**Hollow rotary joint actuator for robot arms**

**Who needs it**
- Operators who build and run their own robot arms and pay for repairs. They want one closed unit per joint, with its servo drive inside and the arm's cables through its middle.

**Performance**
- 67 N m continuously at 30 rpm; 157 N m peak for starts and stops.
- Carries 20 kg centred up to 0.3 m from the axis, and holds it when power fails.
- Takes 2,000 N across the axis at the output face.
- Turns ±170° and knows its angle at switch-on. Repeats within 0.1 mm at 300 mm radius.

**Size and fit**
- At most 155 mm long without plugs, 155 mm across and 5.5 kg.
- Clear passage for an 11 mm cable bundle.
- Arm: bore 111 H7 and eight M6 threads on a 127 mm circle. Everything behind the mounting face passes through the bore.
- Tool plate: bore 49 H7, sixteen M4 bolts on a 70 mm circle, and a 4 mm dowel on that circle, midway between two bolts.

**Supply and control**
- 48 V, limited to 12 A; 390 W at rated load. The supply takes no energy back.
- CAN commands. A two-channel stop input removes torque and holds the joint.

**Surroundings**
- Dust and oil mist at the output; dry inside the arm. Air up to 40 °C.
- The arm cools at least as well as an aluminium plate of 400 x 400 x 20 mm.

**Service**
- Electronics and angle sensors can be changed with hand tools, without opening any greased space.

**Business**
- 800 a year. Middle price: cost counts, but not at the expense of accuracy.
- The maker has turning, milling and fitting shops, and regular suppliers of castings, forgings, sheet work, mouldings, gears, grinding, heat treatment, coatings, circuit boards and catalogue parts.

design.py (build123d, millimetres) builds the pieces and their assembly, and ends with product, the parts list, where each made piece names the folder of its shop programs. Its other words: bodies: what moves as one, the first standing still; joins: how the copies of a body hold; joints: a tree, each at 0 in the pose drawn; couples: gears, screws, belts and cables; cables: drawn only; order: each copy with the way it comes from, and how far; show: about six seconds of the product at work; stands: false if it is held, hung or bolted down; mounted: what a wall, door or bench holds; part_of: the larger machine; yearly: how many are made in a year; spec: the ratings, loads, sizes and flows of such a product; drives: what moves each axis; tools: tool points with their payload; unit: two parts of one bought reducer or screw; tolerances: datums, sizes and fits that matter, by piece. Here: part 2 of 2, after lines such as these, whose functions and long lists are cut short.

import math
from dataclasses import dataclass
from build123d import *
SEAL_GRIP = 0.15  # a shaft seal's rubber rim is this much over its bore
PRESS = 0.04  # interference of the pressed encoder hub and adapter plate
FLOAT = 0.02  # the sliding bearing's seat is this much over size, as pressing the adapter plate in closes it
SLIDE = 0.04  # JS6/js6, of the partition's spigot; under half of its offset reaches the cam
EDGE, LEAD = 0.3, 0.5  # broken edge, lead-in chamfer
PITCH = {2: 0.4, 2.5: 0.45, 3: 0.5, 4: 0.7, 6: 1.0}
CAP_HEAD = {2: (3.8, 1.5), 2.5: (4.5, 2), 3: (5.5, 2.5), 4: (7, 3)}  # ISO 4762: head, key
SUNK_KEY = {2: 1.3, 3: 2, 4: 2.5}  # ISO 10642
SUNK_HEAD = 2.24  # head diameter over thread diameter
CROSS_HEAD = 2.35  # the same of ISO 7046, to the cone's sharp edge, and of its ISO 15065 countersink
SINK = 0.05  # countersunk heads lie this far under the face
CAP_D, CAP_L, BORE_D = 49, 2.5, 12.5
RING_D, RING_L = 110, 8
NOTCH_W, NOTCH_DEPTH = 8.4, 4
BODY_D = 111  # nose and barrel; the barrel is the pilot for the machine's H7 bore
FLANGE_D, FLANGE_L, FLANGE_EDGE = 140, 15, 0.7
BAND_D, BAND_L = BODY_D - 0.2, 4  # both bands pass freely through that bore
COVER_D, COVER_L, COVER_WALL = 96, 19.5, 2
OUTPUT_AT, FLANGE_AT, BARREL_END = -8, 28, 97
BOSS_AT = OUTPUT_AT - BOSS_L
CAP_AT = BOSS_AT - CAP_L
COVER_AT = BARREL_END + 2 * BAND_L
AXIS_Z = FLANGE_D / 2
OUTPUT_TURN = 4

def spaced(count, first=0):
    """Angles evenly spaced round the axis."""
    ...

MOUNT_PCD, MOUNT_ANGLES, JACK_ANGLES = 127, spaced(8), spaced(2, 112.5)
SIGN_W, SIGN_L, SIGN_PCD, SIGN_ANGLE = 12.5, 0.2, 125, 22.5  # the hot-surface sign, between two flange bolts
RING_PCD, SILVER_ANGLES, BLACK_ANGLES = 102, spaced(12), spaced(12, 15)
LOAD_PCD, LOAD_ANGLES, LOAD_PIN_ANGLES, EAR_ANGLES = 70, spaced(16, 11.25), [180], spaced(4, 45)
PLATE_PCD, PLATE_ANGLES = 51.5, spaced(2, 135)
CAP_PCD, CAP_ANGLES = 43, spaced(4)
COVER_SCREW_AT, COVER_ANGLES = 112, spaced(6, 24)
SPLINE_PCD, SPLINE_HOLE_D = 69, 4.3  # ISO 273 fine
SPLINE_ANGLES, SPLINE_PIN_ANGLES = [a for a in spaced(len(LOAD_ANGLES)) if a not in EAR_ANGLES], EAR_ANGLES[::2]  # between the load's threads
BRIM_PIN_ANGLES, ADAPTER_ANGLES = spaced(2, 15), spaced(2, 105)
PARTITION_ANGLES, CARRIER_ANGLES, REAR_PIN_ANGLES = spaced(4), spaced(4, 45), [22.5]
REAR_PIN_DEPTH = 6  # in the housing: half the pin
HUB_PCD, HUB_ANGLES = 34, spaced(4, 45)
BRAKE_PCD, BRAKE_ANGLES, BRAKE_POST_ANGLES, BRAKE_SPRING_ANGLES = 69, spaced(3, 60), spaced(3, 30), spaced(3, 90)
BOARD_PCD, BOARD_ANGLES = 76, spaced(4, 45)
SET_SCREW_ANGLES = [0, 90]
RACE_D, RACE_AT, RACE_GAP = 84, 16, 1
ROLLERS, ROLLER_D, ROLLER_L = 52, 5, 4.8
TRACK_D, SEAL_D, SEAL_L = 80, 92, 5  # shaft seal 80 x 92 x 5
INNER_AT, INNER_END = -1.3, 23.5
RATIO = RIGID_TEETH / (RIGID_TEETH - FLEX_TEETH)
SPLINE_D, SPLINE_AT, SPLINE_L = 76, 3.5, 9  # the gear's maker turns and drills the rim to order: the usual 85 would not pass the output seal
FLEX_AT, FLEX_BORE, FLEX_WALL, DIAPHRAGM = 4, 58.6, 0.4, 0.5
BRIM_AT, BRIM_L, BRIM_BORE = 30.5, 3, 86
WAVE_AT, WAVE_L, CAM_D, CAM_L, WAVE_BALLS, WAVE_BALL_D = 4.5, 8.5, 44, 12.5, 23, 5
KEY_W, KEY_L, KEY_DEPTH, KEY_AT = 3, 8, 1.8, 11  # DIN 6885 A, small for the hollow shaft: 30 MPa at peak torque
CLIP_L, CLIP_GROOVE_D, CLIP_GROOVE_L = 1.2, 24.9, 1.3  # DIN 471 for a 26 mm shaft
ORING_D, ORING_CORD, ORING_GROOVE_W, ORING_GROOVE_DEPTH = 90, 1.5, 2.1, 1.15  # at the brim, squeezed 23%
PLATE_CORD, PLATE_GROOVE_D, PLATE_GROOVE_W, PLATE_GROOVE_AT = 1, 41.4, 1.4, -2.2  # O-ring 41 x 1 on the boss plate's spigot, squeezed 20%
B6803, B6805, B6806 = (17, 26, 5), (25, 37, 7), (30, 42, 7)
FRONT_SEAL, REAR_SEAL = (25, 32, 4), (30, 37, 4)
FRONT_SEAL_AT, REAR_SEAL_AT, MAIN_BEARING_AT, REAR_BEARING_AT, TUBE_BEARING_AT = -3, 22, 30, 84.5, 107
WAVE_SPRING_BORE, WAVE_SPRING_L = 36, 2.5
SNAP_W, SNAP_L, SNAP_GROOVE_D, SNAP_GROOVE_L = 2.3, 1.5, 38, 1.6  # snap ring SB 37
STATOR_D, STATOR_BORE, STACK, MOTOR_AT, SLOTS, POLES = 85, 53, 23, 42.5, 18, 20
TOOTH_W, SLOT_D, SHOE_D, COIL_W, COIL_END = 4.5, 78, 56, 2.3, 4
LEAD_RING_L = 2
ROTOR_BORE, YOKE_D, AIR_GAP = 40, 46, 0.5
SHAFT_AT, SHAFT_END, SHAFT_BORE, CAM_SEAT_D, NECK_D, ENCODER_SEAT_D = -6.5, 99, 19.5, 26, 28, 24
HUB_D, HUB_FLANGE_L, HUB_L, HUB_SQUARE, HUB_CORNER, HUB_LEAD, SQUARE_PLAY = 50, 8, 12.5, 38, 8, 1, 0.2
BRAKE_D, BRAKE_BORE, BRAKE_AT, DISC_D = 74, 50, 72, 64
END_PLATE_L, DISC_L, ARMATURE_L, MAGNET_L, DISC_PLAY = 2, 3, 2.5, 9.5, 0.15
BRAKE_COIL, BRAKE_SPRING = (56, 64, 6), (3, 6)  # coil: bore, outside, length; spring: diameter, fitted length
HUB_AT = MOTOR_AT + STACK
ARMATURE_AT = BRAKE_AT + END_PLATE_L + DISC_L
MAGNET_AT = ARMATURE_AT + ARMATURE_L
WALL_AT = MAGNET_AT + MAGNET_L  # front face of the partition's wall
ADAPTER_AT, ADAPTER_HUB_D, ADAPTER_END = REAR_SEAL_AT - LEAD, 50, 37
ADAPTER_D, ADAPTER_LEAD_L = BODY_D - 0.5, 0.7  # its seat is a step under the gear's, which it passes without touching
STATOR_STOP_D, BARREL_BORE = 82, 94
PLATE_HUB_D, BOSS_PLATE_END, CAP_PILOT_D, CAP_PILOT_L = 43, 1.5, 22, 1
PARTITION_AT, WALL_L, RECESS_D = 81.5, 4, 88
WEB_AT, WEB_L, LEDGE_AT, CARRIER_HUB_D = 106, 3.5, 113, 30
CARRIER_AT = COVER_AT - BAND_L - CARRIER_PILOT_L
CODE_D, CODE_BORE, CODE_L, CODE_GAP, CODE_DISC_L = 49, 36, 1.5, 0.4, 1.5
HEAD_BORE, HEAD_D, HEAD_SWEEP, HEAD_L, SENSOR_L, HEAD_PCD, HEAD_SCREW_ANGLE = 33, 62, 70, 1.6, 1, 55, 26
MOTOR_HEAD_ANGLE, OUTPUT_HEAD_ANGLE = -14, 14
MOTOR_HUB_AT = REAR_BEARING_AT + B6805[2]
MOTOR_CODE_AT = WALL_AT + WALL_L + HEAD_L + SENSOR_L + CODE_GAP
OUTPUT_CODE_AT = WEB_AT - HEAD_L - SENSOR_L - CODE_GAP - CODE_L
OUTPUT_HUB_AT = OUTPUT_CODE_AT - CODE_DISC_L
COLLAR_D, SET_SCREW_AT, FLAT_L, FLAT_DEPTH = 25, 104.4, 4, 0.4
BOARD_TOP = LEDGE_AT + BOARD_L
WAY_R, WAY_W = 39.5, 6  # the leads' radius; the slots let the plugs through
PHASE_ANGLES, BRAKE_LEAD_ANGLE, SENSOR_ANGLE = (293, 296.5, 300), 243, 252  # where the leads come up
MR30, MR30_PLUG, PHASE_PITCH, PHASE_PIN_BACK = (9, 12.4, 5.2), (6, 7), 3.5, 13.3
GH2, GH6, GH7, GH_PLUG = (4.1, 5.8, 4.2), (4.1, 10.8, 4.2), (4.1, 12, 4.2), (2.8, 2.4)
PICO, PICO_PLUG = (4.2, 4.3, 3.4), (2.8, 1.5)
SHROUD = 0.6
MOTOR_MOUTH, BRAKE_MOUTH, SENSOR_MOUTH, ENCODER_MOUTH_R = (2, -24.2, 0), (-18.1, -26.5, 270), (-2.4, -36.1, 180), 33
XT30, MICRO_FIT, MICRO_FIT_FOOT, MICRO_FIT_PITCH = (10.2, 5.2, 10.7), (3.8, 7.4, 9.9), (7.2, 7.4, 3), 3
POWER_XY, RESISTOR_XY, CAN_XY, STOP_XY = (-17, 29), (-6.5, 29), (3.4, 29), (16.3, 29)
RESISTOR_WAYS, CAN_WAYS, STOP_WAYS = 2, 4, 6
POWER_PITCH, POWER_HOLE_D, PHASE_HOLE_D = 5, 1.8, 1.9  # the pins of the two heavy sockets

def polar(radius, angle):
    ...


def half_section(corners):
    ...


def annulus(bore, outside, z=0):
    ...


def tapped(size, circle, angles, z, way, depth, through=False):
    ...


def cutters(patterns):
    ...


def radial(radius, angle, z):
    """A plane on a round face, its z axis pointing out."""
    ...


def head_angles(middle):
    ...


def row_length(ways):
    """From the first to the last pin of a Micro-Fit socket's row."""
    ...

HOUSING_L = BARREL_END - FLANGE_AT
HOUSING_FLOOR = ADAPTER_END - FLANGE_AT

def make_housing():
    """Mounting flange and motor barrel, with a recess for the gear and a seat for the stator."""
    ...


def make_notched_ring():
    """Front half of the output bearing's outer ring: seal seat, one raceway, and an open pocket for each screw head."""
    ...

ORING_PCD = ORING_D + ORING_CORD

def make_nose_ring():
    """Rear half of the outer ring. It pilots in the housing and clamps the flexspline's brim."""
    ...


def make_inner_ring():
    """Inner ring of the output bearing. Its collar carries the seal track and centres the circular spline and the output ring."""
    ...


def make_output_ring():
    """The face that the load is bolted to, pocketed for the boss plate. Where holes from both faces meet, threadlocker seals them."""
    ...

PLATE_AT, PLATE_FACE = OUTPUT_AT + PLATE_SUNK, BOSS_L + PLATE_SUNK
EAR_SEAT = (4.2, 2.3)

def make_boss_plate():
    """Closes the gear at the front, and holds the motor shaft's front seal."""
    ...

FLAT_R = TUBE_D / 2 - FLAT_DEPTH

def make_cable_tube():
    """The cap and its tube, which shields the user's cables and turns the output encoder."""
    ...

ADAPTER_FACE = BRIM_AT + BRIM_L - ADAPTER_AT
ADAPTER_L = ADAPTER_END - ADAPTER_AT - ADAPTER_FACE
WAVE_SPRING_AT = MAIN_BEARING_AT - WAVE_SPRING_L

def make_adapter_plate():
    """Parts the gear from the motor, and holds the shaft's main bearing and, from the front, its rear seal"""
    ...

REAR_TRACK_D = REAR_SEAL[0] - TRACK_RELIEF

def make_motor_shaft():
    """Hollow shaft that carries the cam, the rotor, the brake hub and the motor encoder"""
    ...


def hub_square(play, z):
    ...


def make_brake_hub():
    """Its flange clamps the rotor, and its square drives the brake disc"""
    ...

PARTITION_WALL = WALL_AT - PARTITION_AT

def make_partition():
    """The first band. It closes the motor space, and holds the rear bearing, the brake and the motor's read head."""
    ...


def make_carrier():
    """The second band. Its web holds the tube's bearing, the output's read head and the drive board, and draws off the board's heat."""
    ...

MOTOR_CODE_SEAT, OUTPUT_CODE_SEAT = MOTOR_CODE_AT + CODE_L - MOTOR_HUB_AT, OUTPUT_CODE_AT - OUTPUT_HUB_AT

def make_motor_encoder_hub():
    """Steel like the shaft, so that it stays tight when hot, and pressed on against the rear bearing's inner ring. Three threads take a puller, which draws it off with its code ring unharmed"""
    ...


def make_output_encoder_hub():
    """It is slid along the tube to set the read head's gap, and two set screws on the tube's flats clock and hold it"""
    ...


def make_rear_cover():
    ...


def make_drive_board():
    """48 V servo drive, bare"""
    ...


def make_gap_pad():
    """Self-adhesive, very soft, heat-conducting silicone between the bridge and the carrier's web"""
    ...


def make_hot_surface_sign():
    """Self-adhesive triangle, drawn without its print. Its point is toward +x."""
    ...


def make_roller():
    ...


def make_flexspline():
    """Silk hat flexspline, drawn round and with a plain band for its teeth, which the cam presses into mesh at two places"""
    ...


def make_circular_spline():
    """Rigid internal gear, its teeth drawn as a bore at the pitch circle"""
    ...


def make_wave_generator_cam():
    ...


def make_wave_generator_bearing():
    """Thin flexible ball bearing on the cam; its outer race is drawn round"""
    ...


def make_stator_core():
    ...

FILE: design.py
def make_stator_winding():
    """A coil on each tooth, and the ring that joins them and carries the leads; z = 0 is the core's front."""
    with BuildPart() as part:
        with BuildSketch(*[radial(SHOE_D / 2 + 0.1, a, STACK / 2) for a in spaced(SLOTS)]):
            RectangleRounded(STACK + 2 * COIL_END, TOOTH_W + 2 * COIL_W, 3.5)
            Rectangle(STACK + 0.1, TOOTH_W + 0.1, mode=Mode.SUBTRACT)
        extrude(amount=(SLOT_D - SHOE_D) / 2 - 1)
        extrude(annulus(SLOT_D - 8, 2 * WAY_R + 2, STACK + COIL_END - 0.5), LEAD_RING_L)
    return part.part


def make_rotor_yoke():
    with BuildPart() as part:
        extrude(annulus(ROTOR_BORE, YOKE_D), STACK)
    return part.part


def make_rotor_magnets():
    """Arc magnets in their retaining sleeve."""
    outside = STATOR_BORE - 2 * AIR_GAP
    with BuildPart() as part:
        with BuildSketch():
            Circle(outside / 2 - 0.3)
            with PolarLocations(outside / 2, POLES):
                Rectangle(outside / 4, 1, mode=Mode.SUBTRACT)
            Circle(YOKE_D / 2, mode=Mode.SUBTRACT)
        extrude(amount=STACK - 0.2)
        extrude(annulus(outside - 0.6, outside), STACK - 0.2)
    return part.part


def make_brake_magnet():
    with BuildPart() as part:
        revolve(half_section([(BRAKE_BORE, 0), (BRAKE_D, 0), (BRAKE_D, MAGNET_L, EDGE), (BRAKE_BORE, MAGNET_L, LEAD)]), Axis.Z)
        extrude(annulus(*BRAKE_COIL[:2]), BRAKE_COIL[2], mode=Mode.SUBTRACT)
        with PolarLocations(BRAKE_PCD / 2, len(BRAKE_SPRING_ANGLES), BRAKE_SPRING_ANGLES[0]):
            Hole(BRAKE_SPRING[0] / 2 + 0.1, depth=BRAKE_SPRING[1])
        add(cutters([tapped(3, BRAKE_PCD, BRAKE_ANGLES, MAGNET_L, -1, 5.5)]), mode=Mode.SUBTRACT)
    return part.part


def make_brake_coil():
    with BuildPart() as part:
        extrude(annulus(*BRAKE_COIL[:2], 0.3), BRAKE_COIL[2] - 0.3)
    return part.part


def make_brake_spring():
    with BuildPart() as part:
        extrude(annulus(BRAKE_SPRING[0] - 1, BRAKE_SPRING[0]), BRAKE_SPRING[1])
    return part.part


def make_brake_armature():
    with BuildPart() as part:
        extrude(annulus(BRAKE_BORE + 2, BRAKE_D), ARMATURE_L)
        with BuildSketch():
            with PolarLocations(BRAKE_PCD / 2 + 2, len(BRAKE_POST_ANGLES), BRAKE_POST_ANGLES[0]):
                SlotCenterToCenter(4, 4.1)
        extrude(amount=ARMATURE_L, mode=Mode.SUBTRACT)
    return part.part


def make_brake_end_plate():
    """The plate and its three spacers."""
    with BuildPart() as part:
        extrude(annulus(BRAKE_BORE + 2, BRAKE_D), END_PLATE_L)
        with PolarLocations(BRAKE_PCD / 2, len(BRAKE_POST_ANGLES), BRAKE_POST_ANGLES[0]):
            Cylinder(2, MAGNET_AT - BRAKE_AT, align=(Align.CENTER, Align.CENTER, Align.MIN))
    return part.part


def make_brake_disc():
    with BuildPart() as part:
        Cylinder(DISC_D / 2, DISC_L - DISC_PLAY, align=(Align.CENTER, Align.CENTER, Align.MIN))
        extrude(hub_square(SQUARE_PLAY, 0), DISC_L, mode=Mode.SUBTRACT)
        chamfer(part.faces().sort_by(Axis.Z)[0].inner_wires()[0].edges(), LEAD)
    return part.part


def make_encoder_ring():
    with BuildPart() as part:
        extrude(annulus(CODE_BORE, CODE_D), CODE_L)
    return part.part


def make_read_head():
    """An arc of board with the sensor under the ring, and the lead's strain relief at its rim."""
    with BuildPart() as part:
        revolve(half_section([(HEAD_BORE, 0), (HEAD_D, 0), (HEAD_D, HEAD_L), (HEAD_BORE, HEAD_L)]).rotate(Axis.Z, -HEAD_SWEEP / 2), Axis.Z, HEAD_SWEEP)
        with Locations(((CODE_D + CODE_BORE) / 4, 0, HEAD_L + SENSOR_L / 2)):
            Box(5, 5, SENSOR_L)
        with Locations((HEAD_D / 2 - 2.5, 0, HEAD_L + 1)):
            Box(4, 8, 2)
        with Locations(*[polar(HEAD_PCD / 2, a) for a in head_angles(0)]):
            Hole(2.2 / 2)
    return part.part


def make_shaft_seal(bore, outside, width):
    """Radial lip seal: closed face at z = 0, open side to the grease, the lip a little under the shaft."""
    with BuildPart() as part:
        revolve(half_section([
            (bore + 2, 0), (outside + SEAL_GRIP, 0, EDGE), (outside + SEAL_GRIP, width, LEAD), (outside - 2, width), (outside - 2, 1.2), (bore + 3.2, 1.2),
            (bore + 3.2, width - 0.8), (bore + 1.4, width - 0.8), (bore - 0.2, width - 1.8), (bore + 1.2, 1.2)]), Axis.Z)
    return part.part


def make_output_seal():
    """The same, with a dust lip that lies sunk inside its flat face."""
    with BuildPart() as part:
        revolve(half_section([
            (TRACK_D + 4, 0), (SEAL_D + SEAL_GRIP, 0, EDGE), (SEAL_D + SEAL_GRIP, SEAL_L, LEAD), (SEAL_D - 2, SEAL_L), (SEAL_D - 2, 1.8), (TRACK_D + 3.2, 1.8),
            (TRACK_D + 3.2, SEAL_L - 0.8), (TRACK_D + 1.4, SEAL_L - 0.8), (TRACK_D - 0.2, SEAL_L - 1.8), (TRACK_D + 1.2, 1.8),
            (TRACK_D, 1), (TRACK_D, 0.6), (TRACK_D + 3, 0.9)]), Axis.Z)
    return part.part


def make_oring(middle, cord):
    with BuildPart() as part:
        Torus(middle / 2, cord / 2)
    return part.part


def make_bearing_ring(size, outer):
    """One ring of a thin-section ball bearing; the outer takes in the balls and seals."""
    bore, outside, width = size
    middle = bore + 0.32 * (outside - bore)
    corners = [(middle + 0.5, 0), (outside, 0, EDGE), (outside, width, EDGE), (middle + 0.5, width)] if outer else [(bore, 0, EDGE), (middle, 0), (middle, width), (bore, width, EDGE)]
    with BuildPart() as part:
        revolve(half_section(corners), Axis.Z)
    return part.part


def make_wave_spring():
    """Three nested turns, 4.2 high when free; drawn as a plain ring of the working height"""
    with BuildPart() as part:
        extrude(annulus(WAVE_SPRING_BORE, B6806[1]), WAVE_SPRING_L)
    return part.part


def make_circlip():
    with BuildPart() as part:
        with BuildSketch():
            with Locations((-0.6, 0)):
                Circle(CLIP_GROOVE_D / 2 + 2.6)
            with Locations(*[polar(CLIP_GROOVE_D / 2 + 2.2, a) for a in (-12, 12)]):
                Circle(2.3)
                Circle(1, mode=Mode.SUBTRACT)
            Circle(CLIP_GROOVE_D / 2, mode=Mode.SUBTRACT)
            Rectangle(CLIP_GROOVE_D, 2.4, align=(Align.MIN, Align.CENTER), mode=Mode.SUBTRACT)
        extrude(amount=CLIP_L)
    return part.part


def make_snap_ring():
    with BuildPart() as part:
        with BuildSketch():
            Circle(SNAP_GROOVE_D / 2)
            Circle(SNAP_GROOVE_D / 2 - SNAP_W, mode=Mode.SUBTRACT)
            Rectangle(SNAP_GROOVE_D, 6, align=(Align.MIN, Align.CENTER), mode=Mode.SUBTRACT)
        extrude(amount=SNAP_L)
    return part.part


def make_key():
    with BuildPart() as part:
        with BuildSketch():
            SlotOverall(KEY_L, KEY_W)
        extrude(amount=KEY_W)
    return part.part


def keyed_mouth(size, play=0):
    """Section of a side-entry plug, at x = 0; two cut corners let it in one way only."""
    with BuildSketch(Plane.YZ) as mouth:
        with Locations((0, size[2] / 2)):
            Rectangle(size[1] - 2 * SHROUD - play, size[2] - 2 * SHROUD - play)
        chamfer(mouth.vertices().group_by(Axis.Y)[-1], 0.8)
    return mouth.sketch


def make_side_socket(size, plug):
    """Its mouth is at x = 0 and faces +x. Like all the sockets it is drawn without its solder tails"""
    with BuildPart() as part:
        Box(*size, align=(Align.MAX, Align.CENTER, Align.MIN))
        extrude(keyed_mouth(size), -plug[0], mode=Mode.SUBTRACT)
    return part.part


def make_plug(size, plug):
    with BuildPart() as part:
        with Locations((0, 0, size[2] / 2)):
            Box(plug[1], size[1] - SHROUD, size[2] - SHROUD, align=(Align.MIN, Align.CENTER, Align.CENTER))
        extrude(keyed_mouth(size, -0.04), -plug[0])
    return part.part


def make_power_socket():
    """XT30: a shroud round two pins. Its bevelled end, toward -x, is minus."""
    with BuildPart() as part:
        with BuildSketch() as shroud:
            Rectangle(*XT30[:2])
            chamfer(shroud.vertices().group_by(Axis.X)[0], 1.4)
        extrude(amount=XT30[2])
        with BuildSketch(Plane.XY.offset(XT30[2])) as mouth:
            Rectangle(XT30[0] - 2 * SHROUD, XT30[1] - 2 * SHROUD)
            chamfer(mouth.vertices().group_by(Axis.X)[0], 1.1)
            with GridLocations(POWER_PITCH, 0, 2, 1):
                Circle(1, mode=Mode.SUBTRACT)
        extrude(amount=-6, mode=Mode.SUBTRACT)
    return part.part


def make_signal_socket(ways):
    """Micro-Fit, in two rows, with the catch for the plug's latch."""
    with BuildPart() as part:
        for width, depth, height in (MICRO_FIT, MICRO_FIT_FOOT):
            Box(width + row_length(ways), depth, height, align=(Align.CENTER, Align.CENTER, Align.MIN))
        with Locations((0, -MICRO_FIT[1] / 2, MICRO_FIT[2] - 2)):
            Box(1.4, 2.8, 2)
        with BuildSketch(Plane.XY.offset(MICRO_FIT[2])):
            with GridLocations(MICRO_FIT_PITCH, MICRO_FIT_PITCH, ways // 2, 2):
                Rectangle(2.5, 2.5)
        extrude(amount=-6, mode=Mode.SUBTRACT)
    return part.part


# ================================================================ fasteners
def hex_socket(key, z):
    with BuildSketch(Plane.XY.offset(z)) as socket:
        RegularPolygon(key / 2, 6, major_radius=False)
    return socket.sketch


def make_cap_screw(size, length):
    head, key = CAP_HEAD[size]
    with BuildPart() as part:
        revolve(half_section([(0, -length), (size, -length, 0.12 * size), (size, 0), (head, 0), (head, size, 0.1 * size), (0, size)]), Axis.Z)
        extrude(hex_socket(key, size), -0.55 * size, mode=Mode.SUBTRACT)
    return part.part


def make_sunk_screw(size, length):
    head = SUNK_HEAD * size
    with BuildPart() as part:
        revolve(half_section([(0, -length), (size, -length, 0.1 * size), (size, (size - head) / 2), (head, 0), (0, 0)]), Axis.Z)
        extrude(hex_socket(SUNK_KEY[size], 0), -0.44 * size, mode=Mode.SUBTRACT)
    return part.part


def make_cross_screw(size, length):
    """ISO 7046: countersunk, with a cross recess."""
    head, land = 2.1 * size, (CROSS_HEAD - 2.1) * size / 2
    with BuildPart() as part:
        revolve(half_section([(0, -length), (size, -length, 0.1 * size), (size, (size - head) / 2 - land), (head, -land), (head, 0), (0, 0)]), Axis.Z)
        with BuildSketch(Plane.XZ, Plane.YZ):
            Trapezoid(1.15 * size, 0.55 * size, 55, rotation=180, align=(Align.CENTER, Align.MIN))
        extrude(amount=size / 8, both=True, mode=Mode.SUBTRACT)
    return part.part


def make_set_screw(size, length):
    with BuildPart() as part:
        revolve(half_section([(0, -length), (size, -length, 0.12 * size), (size, 0), (0, 0)]), Axis.Z)
        extrude(hex_socket(size / 2, 0), -size / 2, mode=Mode.SUBTRACT)
    return part.part


def make_dowel(d, length):
    with BuildPart() as part:
        revolve(half_section([(0, 0), (d, 0, 0.1 * d), (d, length, 0.1 * d), (0, length)]), Axis.Z)
    return part.part


# ================================================================ places
AXIS = Plane(origin=(0, 0, AXIS_Z), x_dir=(0, 0, 1), z_dir=(1, 0, 0)).location
OUT = AXIS * Rot(Z=OUTPUT_TURN)
FORWARD = Rot(X=180)  # turns a piece to face the front


def at(station, base=AXIS, angle=0, radius=0):
    return base * Rot(Z=angle) * Pos(radius, 0, station)


def circle(station, pcd, angles, base=AXIS):
    return [at(station, base, a, pcd / 2) for a in angles]


def roller_place(k):
    """Neighbouring rollers lie at right angles."""
    return at(RACE_AT, AXIS, 360 * k / ROLLERS, RACE_D / 2) * Rot(Y=45 if k % 2 else -45)


def on_board(x, y, facing=0):
    return AXIS * Pos(x, y, BOARD_TOP) * Rot(Z=facing)


MOTOR_SOCKET, BRAKE_SOCKET, SENSOR_SOCKET = (on_board(*mouth) for mouth in (MOTOR_MOUTH, BRAKE_MOUTH, SENSOR_MOUTH))
MOTOR_HEAD_SOCKET, OUTPUT_HEAD_SOCKET = circle(BOARD_TOP, 2 * ENCODER_MOUTH_R, (MOTOR_HEAD_ANGLE, OUTPUT_HEAD_ANGLE))


if __name__ == "__main__":
    roller, oring, spring, code_ring, read_head = make_roller(), make_oring(ORING_PCD, ORING_CORD), make_brake_spring(), make_encoder_ring(), make_read_head()
    m4x10, m4x40, m4x25, m3x8 = make_cap_screw(4, 10), make_cap_screw(4, 40), make_cap_screw(4, 25), make_cap_screw(3, 8)
    m25x16, m25x6, m2x5, m2x4 = make_cap_screw(2.5, 16), make_cap_screw(2.5, 6), make_cap_screw(2, 5), make_cap_screw(2, 4)
    sunk3x10, sunk3x16, sunk2x6 = (make_sunk_screw(*size) for size in ((3, 10), (3, 16), (2, 6)))
    cross4x8, set_screw, dowel4, dowel3 = make_cross_screw(4, 8), make_set_screw(2.5, 4), make_dowel(4, 16), make_dowel(3, 12)
    assembly = Compound(children=[
        at(FLANGE_AT) * make_housing(),  # Housing-1
        at(0) * make_notched_ring(),  # Notched ring-1
        at(RING_L) * make_nose_ring(),  # Nose ring-1
        at(INNER_AT, OUT) * make_inner_ring(),  # Inner ring-1
        at(OUTPUT_AT, OUT) * make_output_ring(),  # Output ring-1
        at(BOSS_AT, OUT) * make_boss_plate(),  # Boss plate-1
        at(CAP_AT, OUT) * make_cable_tube(),  # Cable tube-1
        at(ADAPTER_AT) * make_adapter_plate(),  # Adapter plate-1
        at(SHAFT_AT) * make_motor_shaft(),  # Motor shaft-1
        at(HUB_AT) * make_brake_hub(),  # Brake hub-1
        at(PARTITION_AT) * make_partition(),  # Partition-1
        at(CARRIER_AT) * make_carrier(),  # Carrier-1
        at(MOTOR_HUB_AT) * make_motor_encoder_hub(),  # Motor encoder hub-1
        at(OUTPUT_HUB_AT, OUT) * make_output_encoder_hub(),  # Output encoder hub-1
        at(COVER_AT) * make_rear_cover(),  # Rear cover-1
        at(LEDGE_AT) * make_drive_board(),  # Drive board-1
        at(WEB_AT + WEB_L) * make_gap_pad(),  # Gap pad-1
        *[roller_place(k) * roller for k in range(ROLLERS)],  # Roller
        at(FLEX_AT) * make_flexspline(),  # Flexspline-1
        at(SPLINE_AT, OUT) * make_circular_spline(),  # Circular spline-1
        at(WAVE_AT) * make_wave_generator_cam(),  # Wave generator cam-1
        at(WAVE_AT) * make_wave_generator_bearing(),  # Wave generator bearing-1
        AXIS * radial(CAM_SEAT_D / 2 - KEY_DEPTH, 0, KEY_AT).location * make_key(),  # Key-1
        at(WAVE_AT - CLIP_L, angle=180) * make_circlip(),  # Circlip-1
        at(MOTOR_AT) * make_stator_core(),  # Stator core-1
        at(MOTOR_AT) * make_stator_winding(),  # Stator winding-1
        at(MOTOR_AT) * make_rotor_yoke(),  # Rotor yoke-1
        at(MOTOR_AT + 0.1) * make_rotor_magnets(),  # Rotor magnets-1
        at(MAGNET_AT) * make_brake_magnet(),  # Brake magnet-1
        at(MAGNET_AT) * make_brake_coil(),  # Brake coil-1
        *[p * spring for p in circle(MAGNET_AT, BRAKE_PCD, BRAKE_SPRING_ANGLES)],  # Brake spring
        at(ARMATURE_AT) * make_brake_armature(),  # Brake armature-1
        at(BRAKE_AT + END_PLATE_L + DISC_PLAY / 2) * make_brake_disc(),  # Brake disc-1
        at(BRAKE_AT) * make_brake_end_plate(),  # Brake end plate-1
        at(MOTOR_CODE_AT) * code_ring,  # Encoder ring-1
        at(OUTPUT_CODE_AT, OUT) * code_ring,  # Encoder ring-2
        at(WALL_AT + WALL_L, angle=MOTOR_HEAD_ANGLE) * read_head,  # Read head-1
        at(WEB_AT, angle=OUTPUT_HEAD_ANGLE) * FORWARD * read_head,  # Read head-2
        at(REAR_BEARING_AT) * make_bearing_ring(B6805, False),  # Shaft bearing inner ring-1
        at(REAR_BEARING_AT) * make_bearing_ring(B6805, True),  # Shaft bearing outer ring-1
        at(REAR_BEARING_AT - SNAP_L) * make_snap_ring(),  # Snap ring-1
        at(MAIN_BEARING_AT) * make_bearing_ring(B6806, False),  # Main bearing inner ring-1
        at(MAIN_BEARING_AT) * make_bearing_ring(B6806, True),  # Main bearing outer ring-1
        at(TUBE_BEARING_AT) * make_bearing_ring(B6803, False),  # Tube bearing inner ring-1
        at(TUBE_BEARING_AT) * make_bearing_ring(B6803, True),  # Tube bearing outer ring-1
        at(WAVE_SPRING_AT) * make_wave_spring(),  # Wave spring-1
        at(0) * make_output_seal(),  # Output seal-1
        at(FRONT_SEAL_AT) * make_shaft_seal(*FRONT_SEAL),  # Front shaft seal-1
        at(REAR_SEAL_AT + REAR_SEAL[2]) * FORWARD * make_shaft_seal(*REAR_SEAL),  # Rear shaft seal-1
        *[at(s) * oring for s in (BRIM_AT + BRIM_L + ORING_GROOVE_DEPTH / 2, BRIM_AT - ORING_GROOVE_DEPTH / 2)],  # O-ring
        at(PLATE_GROOVE_AT + PLATE_GROOVE_W / 2, OUT) * make_oring((PLATE_GROOVE_D + PLATE_HUB_D) / 2, PLATE_CORD),  # Plate O-ring-1
        on_board(*POWER_XY) * make_power_socket(),  # Power socket-1
        on_board(*RESISTOR_XY) * make_signal_socket(RESISTOR_WAYS),  # Resistor socket-1
        on_board(*CAN_XY) * make_signal_socket(CAN_WAYS),  # Signal socket-1
        on_board(*STOP_XY) * make_signal_socket(STOP_WAYS),  # Stop socket-1
        MOTOR_SOCKET * make_side_socket(MR30, MR30_PLUG),  # Motor socket-1
        MOTOR_SOCKET * make_plug(MR30, MR30_PLUG),  # Motor plug-1
        BRAKE_SOCKET * make_side_socket(PICO, PICO_PLUG),  # Brake socket-1
        BRAKE_SOCKET * make_plug(PICO, PICO_PLUG),  # Brake plug-1
        SENSOR_SOCKET * make_side_socket(GH2, GH_PLUG),  # Two-way socket-1
        SENSOR_SOCKET * make_plug(GH2, GH_PLUG),  # Two-way plug-1
        MOTOR_HEAD_SOCKET * make_side_socket(GH6, GH_PLUG),  # Encoder socket-1
        MOTOR_HEAD_SOCKET * make_plug(GH6, GH_PLUG),  # Encoder plug-1
        OUTPUT_HEAD_SOCKET * make_side_socket(GH7, GH_PLUG),  # Output encoder socket-1
        OUTPUT_HEAD_SOCKET * make_plug(GH7, GH_PLUG),  # Output encoder plug-1
        *[p * FORWARD * m4x10 for p in circle(NOTCH_DEPTH, RING_PCD, BLACK_ANGLES)],  # Black ring screw
        *[p * FORWARD * m4x40 for p in circle(NOTCH_DEPTH, RING_PCD, SILVER_ANGLES)],  # Silver ring screw
        *[p * m4x25 for p in circle(INNER_END, SPLINE_PCD, SPLINE_ANGLES, OUT)],  # Spline screw
        *[p * FORWARD * cross4x8 for p in circle(PLATE_AT, PLATE_PCD, PLATE_ANGLES, OUT)],  # Plate screw
        *[p * FORWARD * m2x4 for p in circle(PLATE_AT + EAR_SEAT[1], LOAD_PCD, EAR_ANGLES, OUT)],  # Ear screw
        *[p * FORWARD * sunk2x6 for p in circle(CAP_AT + SINK, CAP_PCD, CAP_ANGLES, OUT)],  # Cap screw
        *[p * FORWARD * sunk3x10 for p in circle(BRIM_AT + BRIM_L + SINK, RING_PCD, ADAPTER_ANGLES)],  # Wall screw
        *[p * sunk3x10 for p in circle(COVER_AT - BAND_L - SINK, RING_PCD, PARTITION_ANGLES)],  # Wall screw
        *[p * sunk3x16 for p in circle(COVER_AT - SINK, RING_PCD, CARRIER_ANGLES)],  # Carrier screw
        *[p * m25x16 for p in circle(HUB_AT + HUB_L, HUB_PCD, HUB_ANGLES)],  # Hub screw
        *[p * m3x8 for p in circle(WALL_AT + WALL_L, BRAKE_PCD, BRAKE_ANGLES)],  # Brake screw
        *[p * m2x5 for p in circle(WALL_AT + WALL_L + HEAD_L, HEAD_PCD, head_angles(MOTOR_HEAD_ANGLE))],  # Read head screw
        *[p * FORWARD * m2x5 for p in circle(WEB_AT - HEAD_L, HEAD_PCD, head_angles(OUTPUT_HEAD_ANGLE))],  # Read head screw
        *[OUT * radial(FLAT_R + 4, a, SET_SCREW_AT).location * set_screw for a in SET_SCREW_ANGLES],  # Set screw
        *[p * m25x6 for p in circle(BOARD_TOP, BOARD_PCD, BOARD_ANGLES)],  # Board screw
        *[AXIS * radial(COVER_D / 2 - SINK, a, COVER_SCREW_AT).location * sunk2x6 for a in COVER_ANGLES],  # Cover screw
        *[p * dowel4 for p in circle(ADAPTER_END + 5 - 16, RING_PCD, BRIM_PIN_ANGLES)],  # Brim dowel
        *[p * dowel3 for p in circle(SPLINE_AT - 4, LOAD_PCD, SPLINE_PIN_ANGLES, OUT)],  # Dowel
        *[p * dowel3 for p in circle(BARREL_END - REAR_PIN_DEPTH, RING_PCD, REAR_PIN_ANGLES)],  # Dowel
        at(FLANGE_AT - SIGN_L, angle=SIGN_ANGLE, radius=SIGN_PCD / 2) * make_hot_surface_sign(),  # Hot-surface sign-1
    ])


# ================================================================ product
def copies(name, last, first=1):
    return [f"{name}-{k}" for k in range(first, last + 1)]


def point(station, radius=0, angle=0):
    return [round(v, 3) for v in at(station, AXIS, angle, radius).position]


def outward(angle):
    y, z = polar(1, angle + 90)
    return [0, round(y, 5), round(z, 5)]


FRONT, REAR = [-1, 0, 0], [1, 0, 0]


def put(names, side=None, travel=None):
    step = {"put": [names] if isinstance(names, str) else names}
    return step if side is None else {**step, "from": side, "travel": travel}


def made(name, material, finish):
    return name, {"folder": name.lower().replace(" ", "_"), "material": material, "finish": finish}


def bought(name, finish, material, grams, **more):
    return {"bought": name, "finish": finish, "material": material, "grams": grams, **more}


def fit(d, z, size):
    """The tolerance of the round face of that diameter at that height of its piece."""
    return {"at": [0, d / 2, z], "size": size}


def listed(vector):
    return [round(v, 3) for v in vector]


def lead(d, finish, start, angle, place, socket, plug, offset=0, bend=4, sweep=0):
    """A lead from its start, rearward along the cable way, and bent over into its plug. With sweep it also curves across the board, which is its slack for plugging."""
    height, facing = BOARD_TOP + socket[2] / 2, place.x_axis.direction
    back, top = (place * Pos(plug[1], offset, socket[2] / 2)).position, Vector(point(height, WAY_R, angle))
    rising = [*start, (WALL_AT + WALL_L if start[-1][0] < WALL_AT else WEB_AT + WEB_L, WAY_R, REAR), (height - bend, WAY_R, REAR)]
    way = [(point(s, r, angle), heading) for s, r, heading in rising]
    if sweep:
        across = (back + facing * sweep - top).normalized()
        way.append((top + across * bend, across))
    return {"d": d, "finish": finish, "through": [["frame", listed(p), listed(heading)] for p, heading in [*way, (back, -facing)]]}


ALUMINIUM, RACE_STEEL, SHAFT_STEEL = "aluminium 6061-T6", "bearing steel 100Cr6", "alloy steel 42CrMo4"
GEAR = "strain wave reducer, silk hat component set, 60 mm pitch circle, rim 76 to order, 200 and 202 teeth, 67 N m"
STATOR, ROTOR = (f"frameless brushless motor 85 x 23, 48 V 360 W, 1.15 N m, 2.6 N m peak, 0.13 N m/A: {part}" for part in ("stator with thermistor", "rotor"))
BRAKE = "power-off disc brake 74 x 17, 48 V 6 W, 1.5 N m"
WINDING_END = HUB_AT + COIL_END - 0.5 + LEAD_RING_L
BRAKE_LEAD = [(WALL_AT - 5, BRAKE_D / 2, outward(BRAKE_LEAD_ANGLE)), (WALL_AT - 2.5, WAY_R, REAR)]
MOTOR_HEAD_AT, OUTPUT_HEAD_AT = WALL_AT + WALL_L + HEAD_L + 1, WEB_AT - HEAD_L - 1
PLUGGED = {"Motor": (MOTOR_SOCKET, MR30_PLUG), "Brake": (BRAKE_SOCKET, PICO_PLUG), "Two-way": (SENSOR_SOCKET, GH_PLUG),
           "Encoder": (MOTOR_HEAD_SOCKET, GH_PLUG), "Output encoder": (OUTPUT_HEAD_SOCKET, GH_PLUG)}
SOCKETS = [f"{kind} socket-1" for kind in ("Power", "Resistor", "Signal", "Stop", *PLUGGED)]

product = {
    "name": "Hollow strain wave joint actuator",
    "yearly": 800,
    "part_of": "robot arm",
    "stands": False,
    "mounted": ["Housing-1"],
    "pieces": {
        **dict([
            made("Housing", ALUMINIUM, "aluminium"),
            made("Notched ring", RACE_STEEL, "bright steel"),
            made("Nose ring", RACE_STEEL, "satin nickel"),
            made("Inner ring", RACE_STEEL, "bright steel"),
            made("Output ring", SHAFT_STEEL, "nickel"),
            made("Boss plate", ALUMINIUM, "aluminium"),
            made("Cable tube", ALUMINIUM, "#b3ad86 anodised aluminium"),
            made("Adapter plate", ALUMINIUM, "aluminium"),
            made("Motor shaft", SHAFT_STEEL, "bright steel"),
            made("Brake hub", "steel C45", "blackened steel"),
            made("Partition", ALUMINIUM, "aluminium"),
            made("Carrier", ALUMINIUM, "aluminium"),
            made("Motor encoder hub", "steel C45", "blackened steel"),
            made("Output encoder hub", ALUMINIUM, "aluminium"),
            made("Rear cover", ALUMINIUM, "aluminium"),
            made("Gap pad", "silicone", "blue rubber"),
            made("Drive board", "FR4", "green plastic")]),
        "Roller": bought("cylindrical roller 5 x 4.8, grade G2", "bright steel", RACE_STEEL, 0.73),
        "Flexspline": bought(GEAR, "steel", "steel", 125),
        "Circular spline": bought(GEAR, "steel", "ductile iron", 90),
        "Wave generator cam": bought(GEAR, "steel", "steel", 78),
        "Wave generator bearing": bought(GEAR, "bright steel", RACE_STEEL, 45),
        "Key": bought("DIN 6885 A parallel key 3 x 3 x 8", "steel", "steel C45", 0.5),
        "Circlip": bought("DIN 471 circlip 26 x 1.2", "blackened steel", "spring steel", 2, flexible=True),
        "Snap ring": bought("snap ring SB 37 for bores, 1.5 thick", "blackened steel", "spring steel", 2.8, flexible=True),
        "Stator core": bought(STATOR, "dark grey steel", "electrical steel M270-35A", 368),
        "Stator winding": bought(STATOR, "copper", "copper", 255),
        "Rotor yoke": bought(ROTOR, "steel", "steel", 74),
        "Rotor magnets": bought(ROTOR, "nickel", "neodymium", 75),
        "Brake magnet": bought(BRAKE, "zinc steel", "steel", 135, threads=[
            {"male": False, "d": 3, "pitch": PITCH[3], "from": [*polar(BRAKE_PCD / 2, a), MAGNET_L], "to": [*polar(BRAKE_PCD / 2, a), MAGNET_L - 5.5]} for a in BRAKE_ANGLES]),
        "Brake coil": bought(BRAKE, "copper", "copper", 30),
        "Brake spring": bought(BRAKE, "steel", "spring steel", 0.2),
        "Brake armature": bought(BRAKE, "zinc steel", "steel", 42),
        "Brake disc": bought(BRAKE, "dark brown plastic", "phenolic laminate", 12),
        "Brake end plate": bought(BRAKE, "zinc steel", "steel", 36),
        "Encoder ring": bought("absolute magnetic encoder ring 49 x 36", "black steel", "stainless steel 430", 9),
        "Read head": bought("absolute magnetic encoder read head, 20 bit SPI, 3.3 V 0.2 W", "green plastic", "FR4", 3),
        "Shaft bearing inner ring": {"bought": "BEARING 6805"},
        "Shaft bearing outer ring": {"bought": "BEARING 6805"},
        "Main bearing inner ring": bought("ball bearing 6806 30 x 42 x 7", "bright steel", RACE_STEEL, 9),
        "Main bearing outer ring": bought("ball bearing 6806 30 x 42 x 7", "bright steel", RACE_STEEL, 17),
        "Tube bearing inner ring": {"bought": "BEARING 6803"},

        "Tube bearing outer ring": {"bought": "BEARING 6803"},
        "Wave spring": bought("nested wave spring 42 x 36, 4.2 free, 170 N at 2.5", "steel", "spring steel", 3.1),
        "Output seal": bought("radial shaft seal 80 x 92 x 5 FKM with dust lip", "#7a4038 rubber", "rubber FKM", 14),
        "Front shaft seal": bought("radial shaft seal 25 x 32 x 4 FKM", "#7a4038 rubber", "rubber FKM", 2),
        "Rear shaft seal": bought("radial shaft seal 30 x 37 x 4 FKM", "#7a4038 rubber", "rubber FKM", 2.5),
        "O-ring": {"bought": "ORING 90x1.5", "material": "rubber NBR"},
        "Plate O-ring": {"bought": "ORING 41x1", "material": "rubber NBR"},
        "Power socket": bought("XT30UPB-M connector, 15 A, 30 A peak", "yellow plastic", "PA6", 1.2),
        "Resistor socket": bought("Micro-Fit 43045-0212 connector, 2 ways, 8.5 A", "black plastic", "PA6", 0.5),
        "Signal socket": bought("Micro-Fit 43045-0412 connector, 4 ways", "black plastic", "PA6", 0.8),
        "Stop socket": bought("Micro-Fit 43045-0612 connector, 6 ways", "black plastic", "PA6", 1.1),
        "Motor socket": bought("MR30PW-M connector, 15 A, 30 A peak", "yellow plastic", "PA6", 2),
        "Motor plug": bought("MR30-FB plug, 15 A, 30 A peak", "yellow plastic", "PA6", 1.5),
        "Brake socket": bought("PicoBlade 53261-0271 connector, 125 V 1 A", "beige plastic", "PA6", 0.1),
        "Brake plug": bought("PicoBlade 51021-0200 plug, 125 V 1 A", "beige plastic", "PA6", 0.05),
        "Two-way socket": bought("JST SM02B-GHS connector", "white plastic", "PA6", 0.15),
        "Two-way plug": bought("JST GHR-02V plug", "white plastic", "PA6", 0.1),
        "Encoder socket": bought("JST SM06B-GHS connector", "white plastic", "PA6", 0.3),
        "Encoder plug": bought("JST GHR-06V plug", "white plastic", "PA6", 0.2),
        "Output encoder socket": bought("JST SM07B-GHS connector", "white plastic", "PA6", 0.35),
        "Output encoder plug": bought("JST GHR-07V plug", "white plastic", "PA6", 0.2),
        "Black ring screw": {"bought": "ISO4762 M4x10", "finish": "blackened steel"},
        "Silver ring screw": {"bought": "ISO4762 M4x40", "finish": "nickel"},
        "Spline screw": {"bought": "ISO4762 M4x25", "finish": "blackened steel", "material": "alloy steel, class 12.9"},
        "Plate screw": bought("ISO 7046 countersunk screw M4 x 8, cross recess", "stainless steel", "stainless steel 304", 1, threads=[
            {"male": True, "d": 4, "pitch": PITCH[4], "from": [0, 0, -2.5], "to": [0, 0, -8]}]),
        "Ear screw": {"bought": "ISO4762 M2x4", "finish": "blackened steel"},
        "Cap screw": {"bought": "ISO10642 M2x6", "finish": "stainless steel"},
        "Wall screw": {"bought": "ISO10642 M3x10"},
        "Carrier screw": {"bought": "ISO10642 M3x16"},
        "Hub screw": {"bought": "ISO4762 M2.5x16"},
        "Brake screw": {"bought": "ISO4762 M3x8"},
        "Read head screw": {"bought": "ISO4762 M2x5"},
        "Set screw": {"bought": "ISO4026 M2.5x4"},
        "Board screw": {"bought": "ISO4762 M2.5x6"},
        "Cover screw": {"bought": "ISO10642 M2x6", "finish": "blackened steel"},
        "Brim dowel": {"bought": "ISO2338 4x16"},
        "Dowel": bought("ISO 8734 hardened dowel pin 3 x 12", "bright steel", RACE_STEEL, 0.66),
        "Hot-surface sign": bought("self-adhesive warning sign ISO 7010 W017, hot surface, 12.5 mm", "yellow plastic", "polyester", 0.02)},
    "bodies": {
        "frame": ["Housing-1"],
        "output": [
            "Output ring-1", "Inner ring-1", "Circular spline-1", "Boss plate-1", "Cable tube-1", "Output encoder hub-1", "Encoder ring-2", "Front shaft seal-1", "Plate O-ring-1",
            "Tube bearing inner ring-1", *copies("Spline screw", len(SPLINE_ANGLES)), *copies("Plate screw", 2), *copies("Ear screw", 4),
            *copies("Cap screw", 4), *copies("Set screw", 2), *copies("Dowel", 2)],
        "rotor": [
            "Motor shaft-1", "Wave generator cam-1", "Wave generator bearing-1", "Key-1", "Circlip-1", "Rotor yoke-1", "Rotor magnets-1", "Brake hub-1", "Brake disc-1",
            "Motor encoder hub-1", "Encoder ring-1", "Main bearing inner ring-1", "Shaft bearing inner ring-1", *copies("Hub screw", 4)]},
    # Every screw takes medium threadlocker. Sealant closes the spigots of the notched ring and the output ring; the faces that carry torque stay dry
    "joins": [
        ["Stator core-1", "Housing-1", "glue"],
        ["Rotor yoke-1", "Motor shaft-1", "glue"],
        ["Encoder ring-1", "Motor encoder hub-1", "glue"],
        ["Encoder ring-2", "Output encoder hub-1", "glue"],
        ["Motor encoder hub-1", "Motor shaft-1", "press"],
        ["Adapter plate-1", "Housing-1", "press"],
        ["Gap pad-1", "Carrier-1", "glue"],
        ["Hot-surface sign-1", "Housing-1", "glue"],
        ["Circlip-1", "Motor shaft-1", "snap"],
        ["Snap ring-1", "Partition-1", "snap"],
        ["Output seal-1", "Notched ring-1", "press"],
        ["Front shaft seal-1", "Boss plate-1", "press"],
        ["Rear shaft seal-1", "Adapter plate-1", "press"],
        ["Tube bearing outer ring-1", "Carrier-1", "press"],
        *[[ring, "Motor shaft-1", "press"] for ring in ("Main bearing inner ring-1", "Shaft bearing inner ring-1")],
        # The dowels are m6 in H7, set with retaining compound, and drawn at their nominal size
        *[[pin, "Housing-1", "press"] for pin in (*copies("Brim dowel", 2), "Dowel-3")],
        *[[pin, "Output ring-1", "press"] for pin in copies("Dowel", 2)],
        *[[socket, "Drive board-1", "solder"] for socket in SOCKETS],
        *[[f"{kind} plug-1", f"{kind} socket-1", "press"] for kind in PLUGGED]],
    # The fits that centre the cam in the gear, let the main bearing slide, and hold the motor's encoder; the pilots for machine and load; the rear seal's track
    "tolerances": {
        "Housing": {"features": [fit(BODY_D, BRIM_AT - FLANGE_AT, "JS6"), fit(ADAPTER_D, HOUSING_FLOOR - ADAPTER_L / 2, "H6"), fit(BARREL_BORE, HOUSING_L - WALL_L, "JS6"),
                                 fit(BODY_D, HOUSING_L / 2, "h7")]},
        "Cable tube": {"features": [fit(CAP_D, CAP_L / 2, "h7")]},
        "Motor shaft": {"features": [fit(REAR_TRACK_D, REAR_SEAL_AT - SHAFT_AT, "h7")]},
        "Adapter plate": {"features": [fit(ADAPTER_D + PRESS, ADAPTER_FACE + ADAPTER_L / 2, "h6"), fit(B6806[1] + FLOAT, ADAPTER_FACE, "H6")]},
        "Partition": {"features": [fit(BARREL_BORE - SLIDE, PARTITION_WALL + WALL_L, "js6")]},
        "Motor encoder hub": {"features": [fit(ENCODER_SEAT_D, MOTOR_CODE_SEAT, "JS7")]}},
    "joints": [
        {"name": "output", "type": "hinge", "on": "frame", "moves": "output", "at": point(RACE_AT), "axis": REAR},
        {"name": "rotor", "type": "hinge", "on": "frame", "moves": "rotor", "at": point(MAIN_BEARING_AT + B6806[2] / 2), "axis": REAR}],
    "couples": [{"follows": "rotor", "drive": "output", "ratio": RATIO, "between": ["Wave generator bearing-1", "Circular spline-1"], "unit": True}],
    # Torque: through 101:1 at 75%, with 0.2 N m for seals and bearings, 67 and 157 N m ask 1.08 and 2.27 of the motor's 1.15 and 2.6 N m.
    # Speed: 180 deg/s is 3,030 rpm, where rated torque asks 343 of the motor's 360 W, and 38 V between phases (34 V of it back EMF).
    # Heat: at most 180 W, so the ratings hold with the flange bolted to a frame that cools like a 400 x 400 x 20 aluminium plate (35 K rise).
    "drives": [{"joint": "output", "by": ["Stator core-1", "Rotor magnets-1"], "rated": 67, "peak": 157, "speed": 180, "brake": True}],
    "tools": [{"on": "Output ring-1", "at": point(OUTPUT_AT), "payload_kg": 20}],
    # Rails: 48 V from the power socket J1, 8.2 A rated and limited to 12 A (peak torque to 110 deg/s), through the 15 A fuse F1 to the link's 24 ceramic capacitors.
    #        12 V 0.1 A from U2 for the gate drivers; 3.3 V 0.25 A from U3 for the controller, CAN and both encoders.
    # Motor: bridge Q1 to Q6 at 40 kHz, socket J4, three 0.75 mm2 PTFE wires, 8.3 A rms rated and 17.5 A peak.
    # Braking energy: from 53 V the chopper Q14 sends up to 280 W through socket J9 to a 10 ohm 150 W resistor on the machine, whatever the supply or the stop does.
    #        At 56 V the drive shorts the windings and sets the brake. D1 only clamps spikes.
    # Brake: 0.5 A fuse F2, high switch Q10, socket J5, two wires, 0.13 A, low switch Q7. Either switch sets it; with both open, D5 and D9 drive
    #        its current down against 48 V. The controller reads the coil's voltage, and so finds a shorted switch or lead.
    # Winding thermistor: socket J6, two wires, to the controller's ADC.
    # Encoders: SPI from the controller, sockets J7 (motor, six ways) and J8 (output, seven), a six-core flat cable each.
    # Stop button: its safety relay feeds 24 V to two isolated inputs at socket J3, which hold Q8 and Q9 on; an open, shorted or earthed lead stops.
    #        Either one opens the 12 V to the gate drivers and to both brake switches. The controller tries each in turn, and reads the rail behind it.
    # The leads' ends inside the winding, the coil and the read heads are potted by their makers.
    # Commands: CAN at socket J2. There is no fan. No lead crosses the joint; the user's cables pass through the tube.
    "cables": [
        *[lead(1.6, f"{colour} plastic", [(WINDING_END, WAY_R, REAR)], angle, MOTOR_SOCKET, MR30, MR30_PLUG, k * PHASE_PITCH, 5, 6 + 2 * k)
          for k, angle, colour in zip((-1, 0, 1), PHASE_ANGLES, ("red", "yellow", "black"))],
        *[lead(0.8, "white plastic", [(WINDING_END, WAY_R, REAR)], SENSOR_ANGLE + 2 * side, SENSOR_SOCKET, GH2, GH_PLUG, side) for side in (-0.6, 0.6)],
        *[lead(0.8, "blue plastic", BRAKE_LEAD, BRAKE_LEAD_ANGLE + 2 * side, BRAKE_SOCKET, PICO, PICO_PLUG, side) for side in (-0.6, 0.6)],
        *[lead(1, "grey plastic", [(s, HEAD_D / 2 - 0.5, outward(a)), (s, WAY_R - 4, outward(a)), (s + 4, WAY_R, REAR)], a, place, size, GH_PLUG)
          for s, a, place, size in ((MOTOR_HEAD_AT, MOTOR_HEAD_ANGLE, MOTOR_HEAD_SOCKET, GH6), (OUTPUT_HEAD_AT, OUTPUT_HEAD_ANGLE, OUTPUT_HEAD_SOCKET, GH7))]],
    "order": [
        put("Housing-1"),
        put(["Stator core-1", "Stator winding-1"], REAR, 70),
        put(copies("Brim dowel", 2), FRONT, 20),
        put("Dowel-3", REAR, 10),
        {"group": "adapter", "steps": [put("Adapter plate-1"), put("O-ring-1", FRONT, 15)]},
        put("@adapter", FRONT, 20),
        put(copies("Wall screw", 2), FRONT, 25),
        put("Wave spring-1", REAR, 75),  # the housing stands on its flange, so the spring lies in its seat
        {"group": "partition", "steps": [
            put("Partition-1"),
            put(["Shaft bearing inner ring-1", "Shaft bearing outer ring-1"], FRONT, 15),
            put("Snap ring-1", FRONT, 10),
            put("Read head-1", REAR, 15),
            put(copies("Read head screw", 2), REAR, 15)]},
        {"group": "motor encoder", "steps": [put("Motor encoder hub-1"), put("Encoder ring-1", FRONT, 10)]},
        {"group": "rotor", "steps": [
            put("Motor shaft-1"),
            put(["Rotor yoke-1", "Rotor magnets-1"], REAR, 60),
            put("Brake hub-1", REAR, 40),
            put(copies("Hub screw", 4), REAR, 40),
            put(["Main bearing inner ring-1", "Main bearing outer ring-1"], FRONT, 50),
            # 48 V on its lead keeps the brake released until its screws are tight, so the disc finds the square and the magnet its pilot
            put(["Brake magnet-1", "Brake coil-1", *copies("Brake spring", 3), "Brake armature-1", "Brake disc-1", "Brake end plate-1"], REAR, 35),
            put("@partition", REAR, 25),  # pressed by the bearing's inner ring, which the lip leaves free
            put(copies("Brake screw", 3), REAR, 20),
            put("@motor encoder", REAR, 15)]},
        # The stator's leads are drawn through the partition's slot first. A mandrel through the hollow shaft keeps the magnets off the stator's teeth.
        put("@rotor", REAR, 115),
        put(copies("Wall screw", 6, 3), REAR, 15),
        put("Rear shaft seal-1", FRONT, 40),  # once the shaft is in its bearings
        put("Key-1", outward(0), 60),
        put("Flexspline-1", FRONT, 50),
        put(["Wave generator cam-1", "Wave generator bearing-1"], FRONT, 30),
        put("Circlip-1", FRONT, 20),
        {"group": "output ring", "steps": [put("Output ring-1"), put(copies("Dowel", 2), REAR, 10)]},
        {"group": "output bearing", "steps": [
            put("Inner ring-1"),
            *[put(f"Roller-{k + 1}", outward(360 * k / ROLLERS), 8) for k in range(ROLLERS)],  # grease keeps them in the groove
            put("Nose ring-1", REAR, 20),
            put("Notched ring-1", FRONT, 25),
            put(copies("Black ring screw", 12), FRONT, 20),
            put("Circular spline-1", FRONT, 20),
            put("@output ring", FRONT, 20),
            put(copies("Spline screw", len(SPLINE_ANGLES)), REAR, 35),
            put("Output seal-1", FRONT, 15),
            put("O-ring-2", REAR, 5)]},
        put("@output bearing", FRONT, 45),
        put(copies("Silver ring screw", 12), FRONT, 55),
        {"group": "boss", "steps": [put("Boss plate-1"), put("Front shaft seal-1", REAR, 15), put("Plate O-ring-1", REAR, 10)]},
        put("@boss", FRONT, 15),
        put(copies("Plate screw", 2) + copies("Ear screw", 4), FRONT, 15),
        put("Cable tube-1", FRONT, 140),
        put(copies("Cap screw", 4), FRONT, 10),
        {"group": "output encoder", "steps": [put("Output encoder hub-1"), put("Encoder ring-2", REAR, 10)]},
        put("@output encoder", REAR, 30),  # a gauge on the partition's rear face, where the carrier will seat, holds the code ring at its height until the set screws are tight
        *[put(f"Set screw-{k + 1}", outward(a + OUTPUT_TURN), 50) for k, a in enumerate(SET_SCREW_ANGLES)],
        {"group": "carrier", "steps": [
            put("Carrier-1"),
            put(["Tube bearing inner ring-1", "Tube bearing outer ring-1"], FRONT, 15),
            put("Read head-2", FRONT, 10),
            put(copies("Read head screw", 4, 3), FRONT, 12)]},
        put("@carrier", REAR, 30),
        put(copies("Carrier screw", 4), REAR, 40),
        put("Gap pad-1", REAR, 20),
        {"group": "drive", "steps": [put("Drive board-1"), put(SOCKETS, REAR, 10)]},
        put("@drive", REAR, 20),
        put(copies("Board screw", 4), REAR, 20),
        *[{"put": [f"{kind} plug-1"], "path": [listed(place.x_axis.direction * (plug[0] + 0.2)), [15, 0, 0]]} for kind, (place, plug) in PLUGGED.items()],
        put("Rear cover-1", REAR, 25),
        *[put(f"Cover screw-{k + 1}", outward(a), 15) for k, a in enumerate(COVER_ANGLES)],
        put("Hot-surface sign-1", FRONT, 40)],
    "show": [
        {"move": {"output": 180}, "seconds": 1.8},
        {"move": {"output": 90}, "seconds": 1},
        {"move": {"output": -180}, "seconds": 2.4},
        {"move": {"output": 0}, "seconds": 1.6}],
    "spec": {
        "size": [BOARD_TOP + XT30[2] - CAP_AT, FLANGE_D, FLANGE_D],
        "grams": 4500,
        "volts": 48,
        "watts": 390,
        "mates": [["Housing-1", f"PCD {MOUNT_PCD}"], ["Output ring-1", f"PCD {LOAD_PCD}"]],
        "loads": [{"joint": "output", "newton_metres": 157}, {"on": "Output ring-1", "newtons": 2000, "way": [0, 0, -1], "at": point(OUTPUT_AT)}]},
}
